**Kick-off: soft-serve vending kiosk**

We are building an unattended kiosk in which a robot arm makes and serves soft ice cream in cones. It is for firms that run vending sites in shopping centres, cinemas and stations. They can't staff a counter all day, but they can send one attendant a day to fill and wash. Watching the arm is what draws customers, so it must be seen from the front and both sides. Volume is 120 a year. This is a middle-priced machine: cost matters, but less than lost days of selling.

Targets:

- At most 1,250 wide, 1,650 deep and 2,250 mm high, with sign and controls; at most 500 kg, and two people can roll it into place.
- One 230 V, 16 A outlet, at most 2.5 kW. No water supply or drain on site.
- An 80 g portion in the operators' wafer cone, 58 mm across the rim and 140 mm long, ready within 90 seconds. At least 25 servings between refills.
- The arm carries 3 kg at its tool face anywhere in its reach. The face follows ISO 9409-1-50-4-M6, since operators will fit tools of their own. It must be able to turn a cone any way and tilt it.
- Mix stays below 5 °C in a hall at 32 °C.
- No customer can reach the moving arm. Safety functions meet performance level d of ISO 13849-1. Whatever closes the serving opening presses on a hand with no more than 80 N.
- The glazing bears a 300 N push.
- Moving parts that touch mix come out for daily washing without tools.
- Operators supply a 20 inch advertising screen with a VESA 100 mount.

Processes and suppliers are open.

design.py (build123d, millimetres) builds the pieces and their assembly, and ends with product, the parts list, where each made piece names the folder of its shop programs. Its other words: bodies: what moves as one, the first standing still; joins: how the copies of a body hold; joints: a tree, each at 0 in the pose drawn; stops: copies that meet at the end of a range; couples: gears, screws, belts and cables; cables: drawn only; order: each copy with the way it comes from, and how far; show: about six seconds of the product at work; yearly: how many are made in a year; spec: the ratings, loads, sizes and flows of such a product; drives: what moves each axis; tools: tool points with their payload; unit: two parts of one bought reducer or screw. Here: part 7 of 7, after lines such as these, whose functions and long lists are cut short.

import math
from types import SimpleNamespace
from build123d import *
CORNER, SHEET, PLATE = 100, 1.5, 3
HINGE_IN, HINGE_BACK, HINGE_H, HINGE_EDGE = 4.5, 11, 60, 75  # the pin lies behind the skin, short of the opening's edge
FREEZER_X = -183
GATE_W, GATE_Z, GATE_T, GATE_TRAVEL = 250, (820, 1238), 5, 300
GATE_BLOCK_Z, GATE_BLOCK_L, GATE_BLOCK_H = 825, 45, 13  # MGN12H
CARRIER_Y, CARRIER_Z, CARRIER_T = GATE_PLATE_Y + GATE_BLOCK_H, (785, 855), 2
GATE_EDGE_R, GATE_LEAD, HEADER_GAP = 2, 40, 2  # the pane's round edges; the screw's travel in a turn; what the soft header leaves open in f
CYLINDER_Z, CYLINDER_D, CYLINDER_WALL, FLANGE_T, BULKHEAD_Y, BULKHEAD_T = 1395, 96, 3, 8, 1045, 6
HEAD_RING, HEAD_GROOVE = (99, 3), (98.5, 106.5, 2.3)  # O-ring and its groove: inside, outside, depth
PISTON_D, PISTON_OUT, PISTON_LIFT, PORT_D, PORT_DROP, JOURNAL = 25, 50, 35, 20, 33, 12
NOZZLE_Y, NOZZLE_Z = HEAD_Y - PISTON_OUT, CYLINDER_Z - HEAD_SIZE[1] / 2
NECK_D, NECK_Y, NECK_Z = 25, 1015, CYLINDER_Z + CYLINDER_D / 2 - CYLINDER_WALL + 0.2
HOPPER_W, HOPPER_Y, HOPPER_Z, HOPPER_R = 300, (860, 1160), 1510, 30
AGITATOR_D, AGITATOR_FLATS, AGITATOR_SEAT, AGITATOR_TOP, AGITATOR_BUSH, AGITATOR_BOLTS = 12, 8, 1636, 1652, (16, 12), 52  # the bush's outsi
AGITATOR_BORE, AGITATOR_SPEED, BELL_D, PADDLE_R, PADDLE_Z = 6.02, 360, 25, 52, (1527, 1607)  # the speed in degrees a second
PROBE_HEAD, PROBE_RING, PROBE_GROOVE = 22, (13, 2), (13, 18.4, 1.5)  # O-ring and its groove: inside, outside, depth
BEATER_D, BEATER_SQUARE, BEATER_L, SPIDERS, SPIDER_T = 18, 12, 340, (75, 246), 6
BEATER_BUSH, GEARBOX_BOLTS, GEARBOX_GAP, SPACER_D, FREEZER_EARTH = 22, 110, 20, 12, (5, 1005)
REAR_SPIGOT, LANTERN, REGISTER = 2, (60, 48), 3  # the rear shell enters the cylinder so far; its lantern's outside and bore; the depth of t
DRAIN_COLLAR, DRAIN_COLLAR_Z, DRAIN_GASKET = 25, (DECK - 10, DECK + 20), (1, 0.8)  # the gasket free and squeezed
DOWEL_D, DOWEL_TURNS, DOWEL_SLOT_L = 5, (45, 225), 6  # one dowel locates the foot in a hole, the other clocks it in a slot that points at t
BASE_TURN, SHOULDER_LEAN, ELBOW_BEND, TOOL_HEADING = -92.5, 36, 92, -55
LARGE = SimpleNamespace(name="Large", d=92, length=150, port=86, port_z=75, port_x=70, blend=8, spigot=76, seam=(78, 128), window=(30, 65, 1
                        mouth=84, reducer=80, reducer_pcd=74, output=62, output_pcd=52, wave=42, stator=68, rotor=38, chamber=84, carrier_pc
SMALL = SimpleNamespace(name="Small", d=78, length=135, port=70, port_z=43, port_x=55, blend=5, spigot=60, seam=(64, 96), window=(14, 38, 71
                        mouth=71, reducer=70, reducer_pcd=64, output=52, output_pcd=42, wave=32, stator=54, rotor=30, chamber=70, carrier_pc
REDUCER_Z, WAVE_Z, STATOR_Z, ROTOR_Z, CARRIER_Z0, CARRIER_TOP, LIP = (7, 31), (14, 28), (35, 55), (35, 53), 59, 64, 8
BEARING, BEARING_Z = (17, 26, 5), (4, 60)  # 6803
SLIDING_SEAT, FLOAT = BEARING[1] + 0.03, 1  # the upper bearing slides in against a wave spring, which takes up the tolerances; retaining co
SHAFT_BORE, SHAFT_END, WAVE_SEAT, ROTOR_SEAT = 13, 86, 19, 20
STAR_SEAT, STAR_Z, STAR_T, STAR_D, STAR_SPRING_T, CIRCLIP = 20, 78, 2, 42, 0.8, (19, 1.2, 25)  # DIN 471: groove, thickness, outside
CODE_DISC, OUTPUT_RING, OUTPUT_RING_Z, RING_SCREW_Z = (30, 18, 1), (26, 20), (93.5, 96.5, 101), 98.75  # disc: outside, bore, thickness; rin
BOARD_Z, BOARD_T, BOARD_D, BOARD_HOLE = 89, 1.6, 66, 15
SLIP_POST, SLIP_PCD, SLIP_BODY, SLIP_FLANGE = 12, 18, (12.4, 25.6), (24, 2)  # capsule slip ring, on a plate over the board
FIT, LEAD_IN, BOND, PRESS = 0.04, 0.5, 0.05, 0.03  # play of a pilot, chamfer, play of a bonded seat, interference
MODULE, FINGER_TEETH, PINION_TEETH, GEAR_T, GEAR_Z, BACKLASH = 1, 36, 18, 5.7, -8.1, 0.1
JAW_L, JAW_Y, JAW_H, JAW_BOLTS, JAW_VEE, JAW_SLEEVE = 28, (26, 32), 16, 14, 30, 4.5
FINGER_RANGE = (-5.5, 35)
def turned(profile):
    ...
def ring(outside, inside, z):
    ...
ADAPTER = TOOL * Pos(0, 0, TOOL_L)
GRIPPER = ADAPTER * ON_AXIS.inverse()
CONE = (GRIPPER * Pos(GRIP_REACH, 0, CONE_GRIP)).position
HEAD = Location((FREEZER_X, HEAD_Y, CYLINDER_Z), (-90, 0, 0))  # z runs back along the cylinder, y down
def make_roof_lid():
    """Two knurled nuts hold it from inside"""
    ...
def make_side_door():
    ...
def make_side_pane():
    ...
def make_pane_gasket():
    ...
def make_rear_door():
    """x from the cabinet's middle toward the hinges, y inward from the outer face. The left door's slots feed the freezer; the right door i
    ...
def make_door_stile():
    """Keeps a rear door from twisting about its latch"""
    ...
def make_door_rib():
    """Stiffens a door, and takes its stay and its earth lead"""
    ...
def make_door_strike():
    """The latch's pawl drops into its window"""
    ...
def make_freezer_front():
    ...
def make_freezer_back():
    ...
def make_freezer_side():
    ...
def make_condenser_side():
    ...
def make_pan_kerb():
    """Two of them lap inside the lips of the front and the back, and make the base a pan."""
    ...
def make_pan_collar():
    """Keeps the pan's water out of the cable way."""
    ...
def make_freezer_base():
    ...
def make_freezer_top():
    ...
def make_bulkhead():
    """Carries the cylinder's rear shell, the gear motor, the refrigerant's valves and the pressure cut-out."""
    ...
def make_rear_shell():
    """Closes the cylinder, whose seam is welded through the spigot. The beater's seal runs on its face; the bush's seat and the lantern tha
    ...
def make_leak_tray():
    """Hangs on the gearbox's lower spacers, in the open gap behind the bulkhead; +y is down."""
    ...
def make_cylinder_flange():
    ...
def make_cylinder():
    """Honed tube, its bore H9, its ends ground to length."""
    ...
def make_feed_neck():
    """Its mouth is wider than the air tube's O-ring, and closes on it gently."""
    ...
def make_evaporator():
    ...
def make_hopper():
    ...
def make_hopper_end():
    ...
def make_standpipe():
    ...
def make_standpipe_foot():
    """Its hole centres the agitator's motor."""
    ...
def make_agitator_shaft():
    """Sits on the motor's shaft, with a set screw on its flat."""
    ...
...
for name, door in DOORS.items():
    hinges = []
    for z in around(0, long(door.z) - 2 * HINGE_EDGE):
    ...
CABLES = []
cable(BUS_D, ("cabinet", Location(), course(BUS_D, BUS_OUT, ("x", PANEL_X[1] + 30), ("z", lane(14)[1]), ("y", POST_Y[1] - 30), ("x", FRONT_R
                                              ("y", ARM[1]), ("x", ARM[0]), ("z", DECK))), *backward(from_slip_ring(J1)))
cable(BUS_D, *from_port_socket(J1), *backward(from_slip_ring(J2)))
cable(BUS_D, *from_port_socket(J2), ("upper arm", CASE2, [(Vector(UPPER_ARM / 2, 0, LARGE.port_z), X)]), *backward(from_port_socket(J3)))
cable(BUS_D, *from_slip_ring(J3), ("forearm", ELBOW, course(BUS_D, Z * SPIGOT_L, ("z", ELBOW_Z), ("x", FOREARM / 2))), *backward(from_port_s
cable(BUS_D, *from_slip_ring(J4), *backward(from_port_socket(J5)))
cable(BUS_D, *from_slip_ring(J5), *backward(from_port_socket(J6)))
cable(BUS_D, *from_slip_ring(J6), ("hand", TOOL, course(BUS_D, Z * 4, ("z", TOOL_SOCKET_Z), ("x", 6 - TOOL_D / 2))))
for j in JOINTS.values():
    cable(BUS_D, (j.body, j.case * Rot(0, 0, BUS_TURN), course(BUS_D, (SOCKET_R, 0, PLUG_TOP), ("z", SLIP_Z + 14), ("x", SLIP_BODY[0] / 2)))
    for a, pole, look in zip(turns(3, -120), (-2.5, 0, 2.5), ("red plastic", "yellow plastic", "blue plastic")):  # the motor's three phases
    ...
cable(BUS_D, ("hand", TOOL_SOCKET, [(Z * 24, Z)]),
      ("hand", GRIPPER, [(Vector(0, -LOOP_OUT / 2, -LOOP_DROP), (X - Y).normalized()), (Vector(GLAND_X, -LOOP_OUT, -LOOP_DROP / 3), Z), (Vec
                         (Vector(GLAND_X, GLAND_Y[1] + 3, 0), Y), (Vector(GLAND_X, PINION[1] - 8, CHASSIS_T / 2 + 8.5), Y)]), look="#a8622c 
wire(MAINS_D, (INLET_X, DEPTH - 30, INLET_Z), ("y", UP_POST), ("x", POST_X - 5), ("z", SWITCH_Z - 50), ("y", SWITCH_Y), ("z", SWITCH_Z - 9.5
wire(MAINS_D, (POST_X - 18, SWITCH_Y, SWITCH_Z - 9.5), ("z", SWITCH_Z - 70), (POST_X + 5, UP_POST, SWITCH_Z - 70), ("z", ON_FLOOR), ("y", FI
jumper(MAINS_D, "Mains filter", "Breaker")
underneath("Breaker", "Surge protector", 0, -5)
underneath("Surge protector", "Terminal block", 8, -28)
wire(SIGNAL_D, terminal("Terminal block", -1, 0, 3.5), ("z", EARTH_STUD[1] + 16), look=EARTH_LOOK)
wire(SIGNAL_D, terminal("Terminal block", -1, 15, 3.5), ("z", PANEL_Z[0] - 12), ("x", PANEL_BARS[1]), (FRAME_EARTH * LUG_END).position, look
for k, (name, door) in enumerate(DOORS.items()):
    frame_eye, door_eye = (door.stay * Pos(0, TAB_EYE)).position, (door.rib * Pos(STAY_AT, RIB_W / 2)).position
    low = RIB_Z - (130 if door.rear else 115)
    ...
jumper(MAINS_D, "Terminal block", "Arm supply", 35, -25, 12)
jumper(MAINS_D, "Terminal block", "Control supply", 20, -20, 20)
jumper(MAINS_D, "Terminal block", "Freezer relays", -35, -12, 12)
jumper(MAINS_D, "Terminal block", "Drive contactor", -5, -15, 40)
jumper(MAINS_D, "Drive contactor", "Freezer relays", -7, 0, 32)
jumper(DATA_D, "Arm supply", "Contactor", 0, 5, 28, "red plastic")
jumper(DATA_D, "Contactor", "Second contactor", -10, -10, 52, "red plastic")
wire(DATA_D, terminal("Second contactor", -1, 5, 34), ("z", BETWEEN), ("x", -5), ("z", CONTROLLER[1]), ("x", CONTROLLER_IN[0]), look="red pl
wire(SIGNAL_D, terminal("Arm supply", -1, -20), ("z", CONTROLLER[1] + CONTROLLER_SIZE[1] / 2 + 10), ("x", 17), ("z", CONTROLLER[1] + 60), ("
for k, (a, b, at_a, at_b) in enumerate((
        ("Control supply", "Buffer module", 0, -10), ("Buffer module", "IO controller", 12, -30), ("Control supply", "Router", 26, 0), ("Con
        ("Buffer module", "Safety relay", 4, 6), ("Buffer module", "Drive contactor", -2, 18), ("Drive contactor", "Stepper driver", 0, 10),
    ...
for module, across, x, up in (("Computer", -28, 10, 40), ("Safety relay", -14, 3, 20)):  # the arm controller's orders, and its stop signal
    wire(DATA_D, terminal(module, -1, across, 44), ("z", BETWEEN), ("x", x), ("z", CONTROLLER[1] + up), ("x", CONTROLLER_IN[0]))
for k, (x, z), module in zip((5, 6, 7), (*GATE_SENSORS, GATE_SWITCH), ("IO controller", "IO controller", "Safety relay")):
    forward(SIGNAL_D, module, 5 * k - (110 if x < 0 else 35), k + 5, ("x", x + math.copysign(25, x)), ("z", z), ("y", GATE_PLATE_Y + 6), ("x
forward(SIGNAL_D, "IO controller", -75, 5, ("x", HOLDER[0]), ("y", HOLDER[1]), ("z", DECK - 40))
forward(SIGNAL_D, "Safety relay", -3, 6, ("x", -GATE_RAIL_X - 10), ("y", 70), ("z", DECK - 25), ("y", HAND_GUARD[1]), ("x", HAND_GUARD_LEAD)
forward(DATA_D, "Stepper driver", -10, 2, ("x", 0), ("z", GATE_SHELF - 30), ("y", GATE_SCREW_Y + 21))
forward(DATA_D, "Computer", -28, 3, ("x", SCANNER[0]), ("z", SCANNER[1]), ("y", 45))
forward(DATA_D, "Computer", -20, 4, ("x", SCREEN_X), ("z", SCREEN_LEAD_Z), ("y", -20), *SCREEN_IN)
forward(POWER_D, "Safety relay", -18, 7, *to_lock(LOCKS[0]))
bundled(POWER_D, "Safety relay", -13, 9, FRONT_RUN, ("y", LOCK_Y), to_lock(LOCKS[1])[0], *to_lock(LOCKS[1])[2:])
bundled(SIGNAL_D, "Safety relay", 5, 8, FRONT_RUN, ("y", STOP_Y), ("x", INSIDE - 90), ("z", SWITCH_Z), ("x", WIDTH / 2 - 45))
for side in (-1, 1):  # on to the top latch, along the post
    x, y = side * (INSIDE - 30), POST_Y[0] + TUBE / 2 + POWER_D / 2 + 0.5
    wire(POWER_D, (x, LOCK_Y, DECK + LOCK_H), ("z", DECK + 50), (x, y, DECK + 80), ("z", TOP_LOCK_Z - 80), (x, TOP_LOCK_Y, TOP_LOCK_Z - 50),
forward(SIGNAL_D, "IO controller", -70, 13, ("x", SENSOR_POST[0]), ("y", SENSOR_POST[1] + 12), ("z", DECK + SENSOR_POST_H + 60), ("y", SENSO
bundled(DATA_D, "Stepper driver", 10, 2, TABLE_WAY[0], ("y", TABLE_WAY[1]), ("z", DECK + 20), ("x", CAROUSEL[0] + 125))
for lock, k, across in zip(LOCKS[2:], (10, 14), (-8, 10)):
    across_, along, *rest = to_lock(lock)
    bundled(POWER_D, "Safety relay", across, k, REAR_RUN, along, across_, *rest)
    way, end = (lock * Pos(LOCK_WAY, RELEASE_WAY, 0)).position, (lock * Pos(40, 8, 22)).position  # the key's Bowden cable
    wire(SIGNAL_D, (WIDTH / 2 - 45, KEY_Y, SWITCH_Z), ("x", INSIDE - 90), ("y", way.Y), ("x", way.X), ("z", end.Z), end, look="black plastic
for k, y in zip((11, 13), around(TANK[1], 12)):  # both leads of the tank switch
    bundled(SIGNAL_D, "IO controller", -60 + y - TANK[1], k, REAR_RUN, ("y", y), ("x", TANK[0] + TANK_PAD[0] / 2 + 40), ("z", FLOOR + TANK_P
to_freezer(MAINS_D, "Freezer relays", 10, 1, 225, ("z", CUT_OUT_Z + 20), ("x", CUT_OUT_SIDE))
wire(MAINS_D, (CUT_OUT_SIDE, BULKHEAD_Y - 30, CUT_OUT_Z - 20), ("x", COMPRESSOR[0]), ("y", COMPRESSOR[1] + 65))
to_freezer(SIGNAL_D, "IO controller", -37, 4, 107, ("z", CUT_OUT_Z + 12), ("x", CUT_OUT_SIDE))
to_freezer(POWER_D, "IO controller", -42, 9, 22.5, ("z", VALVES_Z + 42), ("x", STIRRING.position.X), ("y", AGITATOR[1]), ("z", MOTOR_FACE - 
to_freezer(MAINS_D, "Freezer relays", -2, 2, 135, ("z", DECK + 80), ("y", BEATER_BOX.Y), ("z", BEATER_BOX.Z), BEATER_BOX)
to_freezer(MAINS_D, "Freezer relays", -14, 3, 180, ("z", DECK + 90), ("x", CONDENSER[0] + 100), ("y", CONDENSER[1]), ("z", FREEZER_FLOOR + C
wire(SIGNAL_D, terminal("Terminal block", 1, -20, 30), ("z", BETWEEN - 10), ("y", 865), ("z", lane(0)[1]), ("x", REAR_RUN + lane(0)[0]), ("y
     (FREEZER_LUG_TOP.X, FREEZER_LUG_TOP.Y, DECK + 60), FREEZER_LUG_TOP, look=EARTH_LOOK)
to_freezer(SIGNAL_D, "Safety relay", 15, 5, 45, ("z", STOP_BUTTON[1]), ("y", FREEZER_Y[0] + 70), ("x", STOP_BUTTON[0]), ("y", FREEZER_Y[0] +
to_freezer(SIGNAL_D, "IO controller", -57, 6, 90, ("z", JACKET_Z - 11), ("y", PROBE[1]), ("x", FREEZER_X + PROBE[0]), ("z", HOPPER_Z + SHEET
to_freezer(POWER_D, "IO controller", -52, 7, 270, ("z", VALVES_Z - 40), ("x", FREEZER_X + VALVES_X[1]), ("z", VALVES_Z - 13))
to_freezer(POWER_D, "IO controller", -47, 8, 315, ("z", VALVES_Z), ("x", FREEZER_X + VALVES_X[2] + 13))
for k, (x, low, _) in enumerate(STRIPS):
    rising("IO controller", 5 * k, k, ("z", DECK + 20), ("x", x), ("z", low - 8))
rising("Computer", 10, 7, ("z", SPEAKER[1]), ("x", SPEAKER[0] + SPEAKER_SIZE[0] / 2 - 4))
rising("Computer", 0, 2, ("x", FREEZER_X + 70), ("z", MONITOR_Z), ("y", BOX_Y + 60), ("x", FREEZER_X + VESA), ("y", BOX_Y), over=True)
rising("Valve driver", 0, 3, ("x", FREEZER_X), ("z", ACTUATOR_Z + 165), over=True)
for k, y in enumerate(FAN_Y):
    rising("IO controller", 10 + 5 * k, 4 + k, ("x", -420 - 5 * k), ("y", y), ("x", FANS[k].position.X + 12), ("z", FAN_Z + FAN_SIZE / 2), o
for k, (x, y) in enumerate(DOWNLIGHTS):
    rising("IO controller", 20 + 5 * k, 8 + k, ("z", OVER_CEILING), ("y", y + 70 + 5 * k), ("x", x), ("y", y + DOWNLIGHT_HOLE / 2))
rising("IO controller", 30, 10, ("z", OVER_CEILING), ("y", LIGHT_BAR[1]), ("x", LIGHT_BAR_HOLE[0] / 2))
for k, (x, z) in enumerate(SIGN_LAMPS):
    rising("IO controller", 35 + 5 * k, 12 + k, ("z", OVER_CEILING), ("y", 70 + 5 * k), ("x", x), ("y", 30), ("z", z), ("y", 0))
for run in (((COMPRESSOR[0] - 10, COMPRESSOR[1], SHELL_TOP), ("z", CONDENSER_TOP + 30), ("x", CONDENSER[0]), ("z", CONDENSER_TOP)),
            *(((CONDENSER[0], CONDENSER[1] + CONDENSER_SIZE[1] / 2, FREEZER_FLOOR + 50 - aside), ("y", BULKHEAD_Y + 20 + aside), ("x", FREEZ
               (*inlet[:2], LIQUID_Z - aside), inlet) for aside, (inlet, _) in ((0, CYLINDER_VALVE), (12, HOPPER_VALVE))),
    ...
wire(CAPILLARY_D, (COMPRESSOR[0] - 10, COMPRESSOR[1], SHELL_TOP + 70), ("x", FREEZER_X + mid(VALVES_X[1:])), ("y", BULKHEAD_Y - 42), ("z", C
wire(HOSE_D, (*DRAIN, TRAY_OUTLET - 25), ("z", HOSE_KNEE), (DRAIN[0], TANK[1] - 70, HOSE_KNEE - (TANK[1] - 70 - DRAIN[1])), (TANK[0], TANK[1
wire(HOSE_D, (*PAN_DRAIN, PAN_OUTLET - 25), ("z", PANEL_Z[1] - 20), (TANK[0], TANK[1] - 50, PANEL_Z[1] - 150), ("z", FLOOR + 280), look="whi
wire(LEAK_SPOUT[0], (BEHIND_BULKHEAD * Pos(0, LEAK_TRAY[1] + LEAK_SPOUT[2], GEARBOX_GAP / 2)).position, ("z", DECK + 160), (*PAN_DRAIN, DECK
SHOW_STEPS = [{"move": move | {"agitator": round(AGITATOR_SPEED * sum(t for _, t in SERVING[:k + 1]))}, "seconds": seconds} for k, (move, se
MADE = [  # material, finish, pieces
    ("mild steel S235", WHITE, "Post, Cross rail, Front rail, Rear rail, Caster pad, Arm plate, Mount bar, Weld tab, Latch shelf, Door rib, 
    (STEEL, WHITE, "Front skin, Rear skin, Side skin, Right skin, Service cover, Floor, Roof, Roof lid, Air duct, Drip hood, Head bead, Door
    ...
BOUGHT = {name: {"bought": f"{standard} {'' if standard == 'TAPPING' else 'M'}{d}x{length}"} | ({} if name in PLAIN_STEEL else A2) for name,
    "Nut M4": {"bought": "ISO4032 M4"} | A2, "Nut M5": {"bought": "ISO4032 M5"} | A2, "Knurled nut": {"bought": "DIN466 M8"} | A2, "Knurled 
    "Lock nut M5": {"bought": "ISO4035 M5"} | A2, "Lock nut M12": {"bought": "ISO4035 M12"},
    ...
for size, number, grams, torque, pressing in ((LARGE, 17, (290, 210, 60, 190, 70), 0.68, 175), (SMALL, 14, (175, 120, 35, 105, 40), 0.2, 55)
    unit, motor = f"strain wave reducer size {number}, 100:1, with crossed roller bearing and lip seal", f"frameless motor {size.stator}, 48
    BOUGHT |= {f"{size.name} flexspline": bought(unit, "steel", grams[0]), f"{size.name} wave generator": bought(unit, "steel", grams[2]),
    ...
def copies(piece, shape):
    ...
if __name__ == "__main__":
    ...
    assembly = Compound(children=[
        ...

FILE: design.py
        *copies("Long tapping screw", make_screw("Long tapping screw")),  # Long tapping screw
        *copies("Cone sensor", make_sensor(46, 32, 16, 22)),  # Cone sensor
        *copies("Table base", make_table_base()),  # Table base
        *copies("Table top", make_table_top()),  # Table top
        *copies("Screw M5x12", make_screw("Screw M5x12")),  # Screw M5x12
        *copies("Carousel foot", make_carousel_foot()),  # Carousel foot
        *copies("Carousel shaft", make_carousel_shaft()),  # Carousel shaft
        *copies("Carousel disc", make_carousel_disc()),  # Carousel disc
        *copies("Cone", make_cone()),  # Cone
        *copies("Freezer base", make_freezer_base()),  # Freezer base
        *copies("Earth stud", make_pin(4, 10)),  # Earth stud
        *copies("Compressor stud", make_pin(5, 30)),  # Compressor stud
        *copies("Nut M4", make_nut(4, 7, 3.2)),  # Nut M4
        *copies("Bulkhead", make_bulkhead()),  # Bulkhead
        *copies("Cylinder", make_cylinder()),  # Cylinder
        *copies("Rear shell", make_rear_shell()),  # Rear shell
        *copies("Feed neck", make_feed_neck()),  # Feed neck
        *copies("Evaporator", make_evaporator()),  # Evaporator
        *copies("Freezer front", make_freezer_front()),  # Freezer front
        *copies("Cylinder flange", make_cylinder_flange()),  # Cylinder flange
        *copies("Hopper", make_hopper()),  # Hopper
        *copies("Hopper end", make_hopper_end()),  # Hopper end
        *copies("Standpipe", make_standpipe()),  # Standpipe
        *copies("Standpipe foot", make_standpipe_foot()),  # Standpipe foot
        *copies("Agitator bush", make_plain_bush(AGITATOR_D, *AGITATOR_BUSH)),  # Agitator bush
        *copies("Agitator motor", make_agitator_motor()),  # Agitator motor
        *copies("Agitator drive", make_agitator_drive()),  # Agitator drive
        *copies("Agitator shaft", make_agitator_shaft()),  # Agitator shaft
        *copies("Agitator bell", make_agitator_bell()),  # Agitator bell
        *copies("Agitator cap", make_agitator_cap()),  # Agitator cap
        *copies("Agitator paddle", make_agitator_paddle()),  # Agitator paddle
        *copies("Actuator bracket", make_actuator_bracket()),  # Actuator bracket
        *copies("Freezer back", make_freezer_back()),  # Freezer back
        *copies("Pan collar", make_pan_collar()),  # Pan collar
        *copies("Pan kerb", make_pan_kerb()),  # Pan kerb
        *copies("Freezer top", make_freezer_top()),  # Freezer top
        *copies("Insulation", make_insulation()),  # Insulation
        *copies("Hopper jacket", make_hopper_jacket()),  # Hopper jacket
        *copies("Shaft seal", make_shaft_seal()),  # Shaft seal
        *copies("Beater bush", make_plain_bush(BEATER_D, BEATER_BUSH, BULKHEAD_T + REAR_SPIGOT - 0.2)),  # Beater bush
        *copies("Leak tray", make_leak_tray()),  # Leak tray
        *copies("Gearbox spacer", turned(ring(SPACER_D, 6.4, (0, GEARBOX_GAP)))),  # Gearbox spacer
        *copies("Screw M6x35", make_screw("Screw M6x35")),  # Screw M6x35
        *copies("Cooling valve", make_pipe_valve(40)),  # Cooling valve
        *copies("Pressure regulator", make_pipe_valve(50)),  # Pressure regulator
        *copies("Beater motor", make_beater_motor()),  # Beater motor
        *copies("Beater drive", make_beater_drive()),  # Beater drive
        *copies("Screw M6x16", make_screw("Screw M6x16")),  # Screw M6x16
        *copies("Compressor", make_compressor()),  # Compressor
        *copies("Rubber mount", make_rubber_mount()),  # Rubber mount
        *copies("Mount sleeve", make_mount_sleeve()),  # Mount sleeve
        *copies("Pressure cut-out", make_pressure_cut_out()),  # Pressure cut-out
        *copies("Condenser", make_condenser()),  # Condenser
        *copies("Beater shaft", make_beater_shaft()),  # Beater shaft
        *copies("Beater spider", make_beater_spider()),  # Beater spider
        *copies("Beater helix", make_beater_helix()),  # Beater helix
        *copies("Beater flight", make_beater_flight()),  # Beater flight
        *copies("Scraper bar", make_scraper_bar()),  # Scraper bar
        *copies("Scraper", make_scraper()),  # Scraper
        *copies("Door stud", make_screw("Door stud")),  # Door stud
        *copies("Dispensing door", make_dispensing_door()),  # Dispensing door
        *copies("Door seal", make_o_ring(*HEAD_RING)),  # Door seal
        *copies("Star nozzle", make_star_nozzle()),  # Star nozzle
        *copies("Draw piston", make_draw_piston()),  # Draw piston
        *copies("Piston ring", make_o_ring(*PISTON_RING)),  # Piston ring
        *copies("Knurled nut", make_knurled_nut(8)),  # Knurled nut
        *copies("Valve actuator", make_valve_actuator()),  # Valve actuator
        *copies("Valve rod", make_valve_rod()),  # Valve rod
        *copies("Release pin", make_release_pin()),  # Release pin
        *copies("Air tube", make_air_tube()),  # Air tube
        *copies("Air tube ring", make_o_ring(18, 2)),  # Air tube ring
        *copies("Level probe", make_level_probe()),  # Level probe
        *copies("Probe ring", make_o_ring(*PROBE_RING)),  # Probe ring
        *copies("Freezer side", make_freezer_side()),  # Freezer side
        *copies("Condenser side", make_condenser_side()),  # Condenser side
        *copies("Freezer grommet", make_grommet(*THICK_GROMMETS["Freezer grommet"])),  # Freezer grommet
        *copies("Hopper lid", make_hopper_lid()),  # Hopper lid
        *copies("Lid locator", make_lid_locator()),  # Lid locator
        *copies("Lid knob", make_lid_knob()),  # Lid knob
        *copies("Roof lid", make_roof_lid()),  # Roof lid
        *copies("Knurled nut M5", make_knurled_nut(5)),  # Knurled nut M5
        *copies("Tray plinth", make_tray_plinth()),  # Tray plinth
        *copies("Drip trough", make_drip_trough()),  # Drip trough
        *copies("Tray end", make_tray_end()),  # Tray end
        *copies("Drain", make_drain()),  # Drain
        *copies("Drain gasket", turned(ring(24, 16, (0, DRAIN_GASKET[0])))),  # Drain gasket
        *copies("Duct seal", make_duct_seal()),  # Duct seal
        *copies("Panel nut M16", make_nut(16, *PANEL_NUTS[16][1:])),  # Panel nut M16
        *copies("Drip grate", make_drip_grate()),  # Drip grate
        *copies("Large housing", make_large_housing()),  # Large housing
        *copies("Large stator", turned(ring(LARGE.stator - BOND, LARGE.rotor + 1, STATOR_Z))),  # Large stator
        *copies("Large carrier", make_large_carrier()),  # Large carrier
        *copies("Lead bush", make_lead_bush()),  # Lead bush
        *copies("Bearing spring", turned(ring(25.6, 22, (0, FLOAT)))),  # Bearing spring
        *copies("Rotor shaft", make_rotor_shaft()),  # Rotor shaft
        *copies("Large rotor", turned(ring(LARGE.rotor, ROTOR_SEAT, ROTOR_Z))),  # Large rotor
        *copies("Bearing outer ring", turned(ring(BEARING[1], 20.3, (0, BEARING[2])))),  # Bearing outer ring
        *copies("Bearing inner ring", turned(ring(19.9, BEARING[0], (0, BEARING[2])))),  # Bearing inner ring
        *copies("Large flexspline", make_flexspline(LARGE)),  # Large flexspline
        *copies("Large circular spline", make_circular_spline(LARGE)),  # Large circular spline
        *copies("Large wave generator", turned(ring(LARGE.wave, WAVE_SEAT, WAVE_Z))),  # Large wave generator
        *copies("Large reducer ring", make_o_ring(LARGE.reducer - 2, 1)),  # Large reducer ring
        *copies("Screw M3x30", make_screw("Screw M3x30")),  # Screw M3x30
        *copies("Large flange", make_large_flange()),  # Large flange
        *copies("Cable tube", make_cable_tube()),  # Cable tube
        *copies("Screw M3x16", make_screw("Screw M3x16")),  # Screw M3x16
        *copies("Brake solenoid", make_brake_solenoid()),  # Brake solenoid
        *copies("Screw M2.5x8", make_screw("Screw M2.5x8")),  # Screw M2.5x8
        *copies("Brake star", make_brake_star()),  # Brake star
        *copies("Brake hub", make_brake_hub()),  # Brake hub
        *copies("Large brake spring", make_brake_spring()),  # Large brake spring
        *copies("Small brake spring", make_brake_spring()),  # Small brake spring
        *copies("Circlip", make_circlip()),  # Circlip
        *copies("Motor encoder ring", turned(ring(*CODE_DISC[:2], (0, CODE_DISC[2])))),  # Motor encoder ring
        *copies("Board standoff", make_standoff(BOARD_Z - CARRIER_TOP, 4.5)),  # Board standoff
        *copies("Driver board", make_driver_board()),  # Driver board
        *copies("Board socket", make_board_socket(5)),  # Board socket
        *copies("Motor socket", make_board_socket(3)),  # Motor socket
        *copies("Brake socket", make_board_socket(2)),  # Brake socket
        *copies("Output encoder ring", make_output_ring()),  # Output encoder ring
        *copies("Slip ring standoff", make_standoff(SLIP_POST, 6)),  # Slip ring standoff
        *copies("Slip ring plate", make_slip_ring_plate()),  # Slip ring plate
        *copies("Slip ring", make_slip_ring()),  # Slip ring
        *copies("Slip ring rotor", make_slip_ring_rotor()),  # Slip ring rotor
        *copies("Screw M2.5x5", make_screw("Screw M2.5x5")),  # Screw M2.5x5
        *copies("Large cap standoff", make_standoff(LARGE.standoff, 8)),  # Large cap standoff
        *copies("Large cap", make_large_cap()),  # Large cap
        *copies("Large cap gasket", make_cap_gasket(LARGE)),  # Large cap gasket
        *copies("Button screw M3x8", make_screw("Button screw M3x8")),  # Button screw M3x8
        *copies("Small housing", make_small_housing()),  # Small housing
        *copies("Small stator", turned(ring(SMALL.stator - BOND, SMALL.rotor + 1, STATOR_Z))),  # Small stator
        *copies("Small carrier", make_small_carrier()),  # Small carrier
        *copies("Small rotor", turned(ring(SMALL.rotor, ROTOR_SEAT, ROTOR_Z))),  # Small rotor
        *copies("Small flexspline", make_flexspline(SMALL)),  # Small flexspline
        *copies("Small circular spline", make_circular_spline(SMALL)),  # Small circular spline
        *copies("Small wave generator", turned(ring(SMALL.wave, WAVE_SEAT, WAVE_Z))),  # Small wave generator
        *copies("Small reducer ring", make_o_ring(SMALL.reducer - 2, 1)),  # Small reducer ring
        *copies("Small flange", make_small_flange()),  # Small flange
        *copies("Small cap standoff", make_standoff(SMALL.standoff, 8)),  # Small cap standoff
        *copies("Small cap", make_small_cap()),  # Small cap
        *copies("Small cap gasket", make_cap_gasket(SMALL)),  # Small cap gasket
        *copies("Large band", make_large_band()),  # Large band
        *copies("Upper arm tube", make_upper_arm_tube()),  # Upper arm tube
        *copies("Elbow", make_elbow()),  # Elbow
        *copies("Forearm tube", make_forearm_tube()),  # Forearm tube
        *copies("Small band", make_small_band()),  # Small band
        *copies("Tool flange", make_tool_flange()),  # Tool flange
        *copies("Tool socket", make_tool_socket()),  # Tool socket
        *copies("Tool dowel", make_pin(6, 16)),  # Tool dowel
        *copies("Gripper adapter", make_gripper_adapter()),  # Gripper adapter
        *copies("Gripper chassis", make_gripper_chassis()),  # Gripper chassis
        *copies("Gripper motor", make_gripper_motor()),  # Gripper motor
        *copies("Gripper shaft", make_gripper_shaft()),  # Gripper shaft
        *copies("Pinion", make_pinion()),  # Pinion
        *copies("Set screw", make_screw("Set screw")),  # Set screw
        *copies("Finger gear", make_finger_gear()),  # Finger gear
        *copies("Finger", make_finger()),  # Finger
        *copies("Jaw pad", make_jaw_pad()),  # Jaw pad
        *copies("Jaw sleeve", turned(ring(JAW_SLEEVE, 3.2, (0, JAW_H)))),  # Jaw sleeve
        *copies("Screw M3x20", make_screw("Screw M3x20")),  # Screw M3x20
        *copies("Shoulder screw", make_shoulder_screw()),  # Shoulder screw
        *copies("Lock nut M5", make_nut(5, 8, 2.7)),  # Lock nut M5
        *copies("Lower shell", make_lower_shell()),  # Lower shell
        *copies("Gripper gland", make_gripper_gland()),  # Gripper gland
        *copies("Upper shell", make_upper_shell()),  # Upper shell
        *copies("Foot dowel", make_pin(DOWEL_D, 16)),  # Foot dowel
        *copies("Arm foot", make_arm_foot()),  # Arm foot
        *copies("Screw M6x20", make_screw("Screw M6x20")),  # Screw M6x20
        *copies("Countersunk M3x12", make_screw("Countersunk M3x12")),  # Countersunk M3x12
        *copies("Swirl", make_swirl()),  # Swirl
        *copies("Door lock", make_door_lock()),  # Door lock
        *copies("Top lock", make_top_lock()),  # Top lock
        *copies("Striker pin", make_striker_pin()),  # Striker pin
        *copies("Hinge leaf", make_hinge_leaf()),  # Hinge leaf
        *copies("Hinge frame", make_hinge_frame()),  # Hinge frame
        *copies("Side door", make_side_door()),  # Side door
        *copies("Door rib", make_door_rib()),  # Door rib
        *copies("Door strike", make_door_strike()),  # Door strike
        *copies("Side pane", make_side_pane()),  # Side pane
        *copies("Pane gasket", make_pane_gasket()),  # Pane gasket
        *copies("Rear door", make_rear_door()),  # Rear door
        *copies("Door stile", make_door_stile()),  # Door stile
        *copies("Filter mat", make_filter_mat()),  # Filter mat
        *copies("Door pull", make_panel_unit((38, 108), (30, 100), 2, 16, 6, 4)),  # Door pull
    ])


def hinge(name, on_, moves, frame, way=1, **more):
    return {"name": name, "type": "hinge", "on": on_, "moves": moves, "at": listed(frame.position), "axis": listed(axis_of(frame) * way), **more}


def slide(name, on_, moves, at, axis, span, **more):
    return {"name": name, "type": "slide", "on": on_, "moves": moves, "at": listed(at), "axis": listed(axis), "range": span, **more}


def door_swing(door):
    """A door opens until its outer face meets the edge of the skin. Its wire stay catches it some 10 degrees sooner"""
    face, edge = HINGE_IN + (SHEET if door.rear else PLATE), (HINGE_BACK, HINGE_IN + SHEET)
    return round(180 - math.degrees(math.asin(face / math.hypot(*edge)) + math.atan2(edge[1], edge[0])), 1)


RATIO = 100
# J1 and the wrists turn without end. J2 and J3 have the arm's own range; in the cell the controller keeps them off deck and glass
ARM_RANGES = {"J2": {"range": [-175 - SHOULDER_LEAN, 175 - SHOULDER_LEAN]}, "J3": {"range": [-165 - ELBOW_BEND, 165 - ELBOW_BEND]}}
TORQUES = {"Large": (51, 70), "Small": (7.5, 19)}  # rated and peak, N m: the motor at 75 % efficiency, or what the reducer bears

product = {
    "name": "Soft-serve robot kiosk",
    "yearly": 120,
    "pieces": {name: {"folder": name.lower().replace(" ", "_"), "material": material, "finish": look} for material, look, names in MADE for name in names.split(", ")} | BOUGHT,
    "bodies": BODIES,
    "joins": JOINS,

    "joints": [
        *(hinge(name, *((j.out_body, j.body) if name in ("J1", "J2") else (j.body, j.out_body)), j.case, **ARM_RANGES.get(name, {})) for name, j in JOINTS.items()),
        *(hinge(f"{name} rotor", j.body, f"{name} rotor", j.case) for name, j in JOINTS.items()),
        *(hinge(f"{name} brake slip", f"{name} rotor", f"{name} star", j.case * Pos(0, 0, STAR_Z), holds_by=[j.star_spring, j.star]) for name, j in JOINTS.items()),
        hinge("grip", "hand", "left finger", GRIPPER * Pos(*PIVOTS[0], 0), range=list(FINGER_RANGE)),
        hinge("right finger", "hand", "right finger", GRIPPER * Pos(*PIVOTS[1], 0)),
        hinge("pinion", "hand", "pinion", GEAR_MOTOR),
        slide("serving", "hand", "serving", CONE, Z, [0, 150], comes_out=True),  # the cone is only gripped, and the customer lifts it from the holder
        slide("gate", "cabinet", "gate", (0, CARRIER_Y, GATE_BLOCK_Z), -Z, [0, GATE_TRAVEL]),
        hinge("gate screw", "cabinet", "gate screw", GATE_MOTOR),
        slide("valve", "cabinet", "valve", NOZZLE.position, Z, [0, PISTON_LIFT]),
        hinge("beater", "cabinet", "beater", HEAD),
        hinge("agitator", "cabinet", "agitator", AGITATOR_MOTOR),
        hinge("carousel", "cabinet", "carousel", TABLE),
        *(hinge(name, "cabinet", name, door.frame, -1, range=[0, door_swing(door)], holds_by="hand") for name, door in DOORS.items())],  # shut, the latch holds the strike
    "stops": [{"joint": "gate", "at": 0, "between": [gate_blocks[1], gate_buffers[0]]}, {"joint": "gate", "at": GATE_TRAVEL, "between": [gate_blocks[1], gate_buffers[1]]},
              {"joint": "valve", "at": 0, "between": ["Draw piston-1", "Star nozzle-1"]}, {"joint": "valve", "at": PISTON_LIFT, "between": ["Valve rod-1", "Valve actuator-1"]},
              *({"joint": name, "at": 0, "between": [door.leaf, door.latch]} for name, door in DOORS.items()),
              *({"joint": name, "at": door_swing(door), "between": [door.leaf, door.skin]} for name, door in DOORS.items())],
    "couples": [*({"follows": f"{name} rotor", "drive": name, "ratio": -RATIO if name in ("J1", "J2") else RATIO, "between": [j.wave, j.flexspline if name in ("J1", "J2") else j.spline], "unit": True} for name, j in JOINTS.items()),
                {"follows": "right finger", "drive": "grip", "ratio": -1, "between": ["Finger gear-2", "Finger gear-1"]},
                {"follows": "pinion", "drive": "grip", "ratio": -FINGER_TEETH / PINION_TEETH, "between": ["Pinion-1", "Finger gear-1"]},
                {"follows": "gate screw", "drive": "gate", "ratio": 360 / GATE_LEAD, "between": ["Gate screw-1", "Gate nut-1"], "unit": True}],
    "drives": [*({"joint": name, "by": [j.stator, j.rotor], "rated": TORQUES[j.size.name][0], "peak": TORQUES[j.size.name][1], "speed": 180, "brake": True} for name, j in JOINTS.items()),
               {"joint": "grip", "by": ["Gripper motor-1", "Gripper shaft-1"], "rated": 2.5, "peak": 4.5, "speed": 60},
               {"joint": "gate", "by": ["Gate motor-1", "Gate screw-1"], "rated": 45, "peak": 55, "speed": 120, "brake": True},  # all that the stepper can push on this lead; a hand overcomes its brake
               {"joint": "valve", "by": ["Valve actuator-1", "Valve rod-1"], "rated": 300, "peak": 400, "speed": 50},
               {"joint": "beater", "by": ["Beater motor-1", "Beater drive-1"], "rated": 16, "peak": 35, "speed": 1110},
               {"joint": "agitator", "by": ["Agitator motor-1", "Agitator drive-1"], "rated": 0.5, "peak": 1, "speed": AGITATOR_SPEED},
               {"joint": "carousel", "by": ["Table base-1", "Table top-1"], "rated": 4, "peak": 6, "speed": 90}],
    "tools": [{"on": "Tool flange-1", "at": listed(ADAPTER.position), "payload_kg": 3}],
    # Rails: 230 V 16 A from the inlet through main switch, filter, breaker and surge protector to the terminal row (6 mm: three cores of 1.5 mm2);
    #   plate, frame, freezer and both rear doors each have an earth lead and a screw of their own;
    #   48 V 10 A from the arm supply; 24 V 10 A from the control supply; 12 V and 3.3 V are made on each driver board; 5 V from the computer.
    # The buffer module keeps safety relay, IO controller and valve driver alive for 2 s when the mains fails, and the valve shuts.
    # Safety relay: inputs from both stop buttons, the gate switch and the hand guard (3 mm) and from the contacts of six latches (4 mm, six cores, with their coils).
    #   A stop, an open door or a call to open the gate tells the arm controller to brake by motor and switch its bridges off. 0.5 s later two outputs drop the two contactors
    #   that lie in series in the motors' 48 V: they part without current, and the pins fall at rest. They close only while the gate is shut, on the controller's soft start.
    #   The logic's 48 V (3 mm, fused at 1 A in the controller) is never cut, so that boards and encoders stay alive and keep their commutation.
    #   The relay enables the gate's axis of the stepper driver to open only when the guided contacts of both contactors say open, and to shut only while the hand guard is clear.
    #   A stop or an open door also has the valve shut, and 1 s later drops the drive contactor (24 V to stepper driver and valve driver, 230 V to the beater); the gate's brake then holds.
    #   It frees the latches only when all three contactors are open. Compressor and agitator run on; the mains gear is under its cover. Without power a key frees the rear latches.
    # J1 to J6: the 4 mm bus (2 x 0.75 mm2 in FEP, a logic core and a CAN pair) runs from the arm controller, which limits it to 8 A, over each slip ring from board to board.
    #   Each board drives its motor (three 1.5 mm leads, 8 A peak) and its brake (two leads). It reads the rotor's code disc by light from below, and the output's magnet ring from above.
    #   Each has a crystal for the CAN bus, whose 120 ohm ends are the arm controller and the solder jumper closed on J6's board.
    #   The gripper motor has its driver in it, and takes the bus at the tool socket.
    # Freezer relays (6 mm leads, with earth): on one the condenser fan and, through the high-pressure cut-out, the compressor; on the other the beater motor.
    # Stepper driver (4 mm leads): gate motor with its brake, indexing table with its home sensor. Valve driver (4 mm lead): the valve actuator, both ways.
    # IO controller: outputs (4 mm, 2 x 0.5 mm2) to two cooling valves, two fans, two downlights, light bar, two light strips, three sign lamps, freezer relays, stepper driver and valve driver;
    #   the agitator (4 mm, with a third core for its pulses); inputs (3 mm, three cores) from two gate sensors, holder sensor, cone sensor (the arm shows it each cone),
    #   level probe with the mix's temperature, pressure cut-out, tank switch, and the beater's current, which tells how firm the ice is.
    #   Mix over 5 degrees, a standing agitator or a tripped cut-out ends the selling and raises an alarm through the router.
    # Computer (4 mm leads, power and data in one sheath): touch display, monitor, scanner, speaker, router, IO controller and arm controller.
    "cables": CABLES,
    "order": [*({"group": g["group"], "steps": g["steps"]} for g in GROUPS), *STEPS],
    "show": SHOW_STEPS,
    "spec": {"grams": 390000, "volts": 230, "watts": 2500, "mates": [["Tool flange-1", "PCD 50"], ["Monitor box-1", "VESA 100"], ["Gate plate-1", "NEMA 17"]],
             "flows": [{"of": "milk mix", "bar": 0.3, "in": [FREEZER_X, NECK_Y, HOPPER_Z - 10], "out": [FREEZER_X, NOZZLE_Y, NOZZLE_Z - SHEET / 2], "open": {"valve": PISTON_LIFT}, "shut": {"valve": 0}, "bore": 8}]},
}
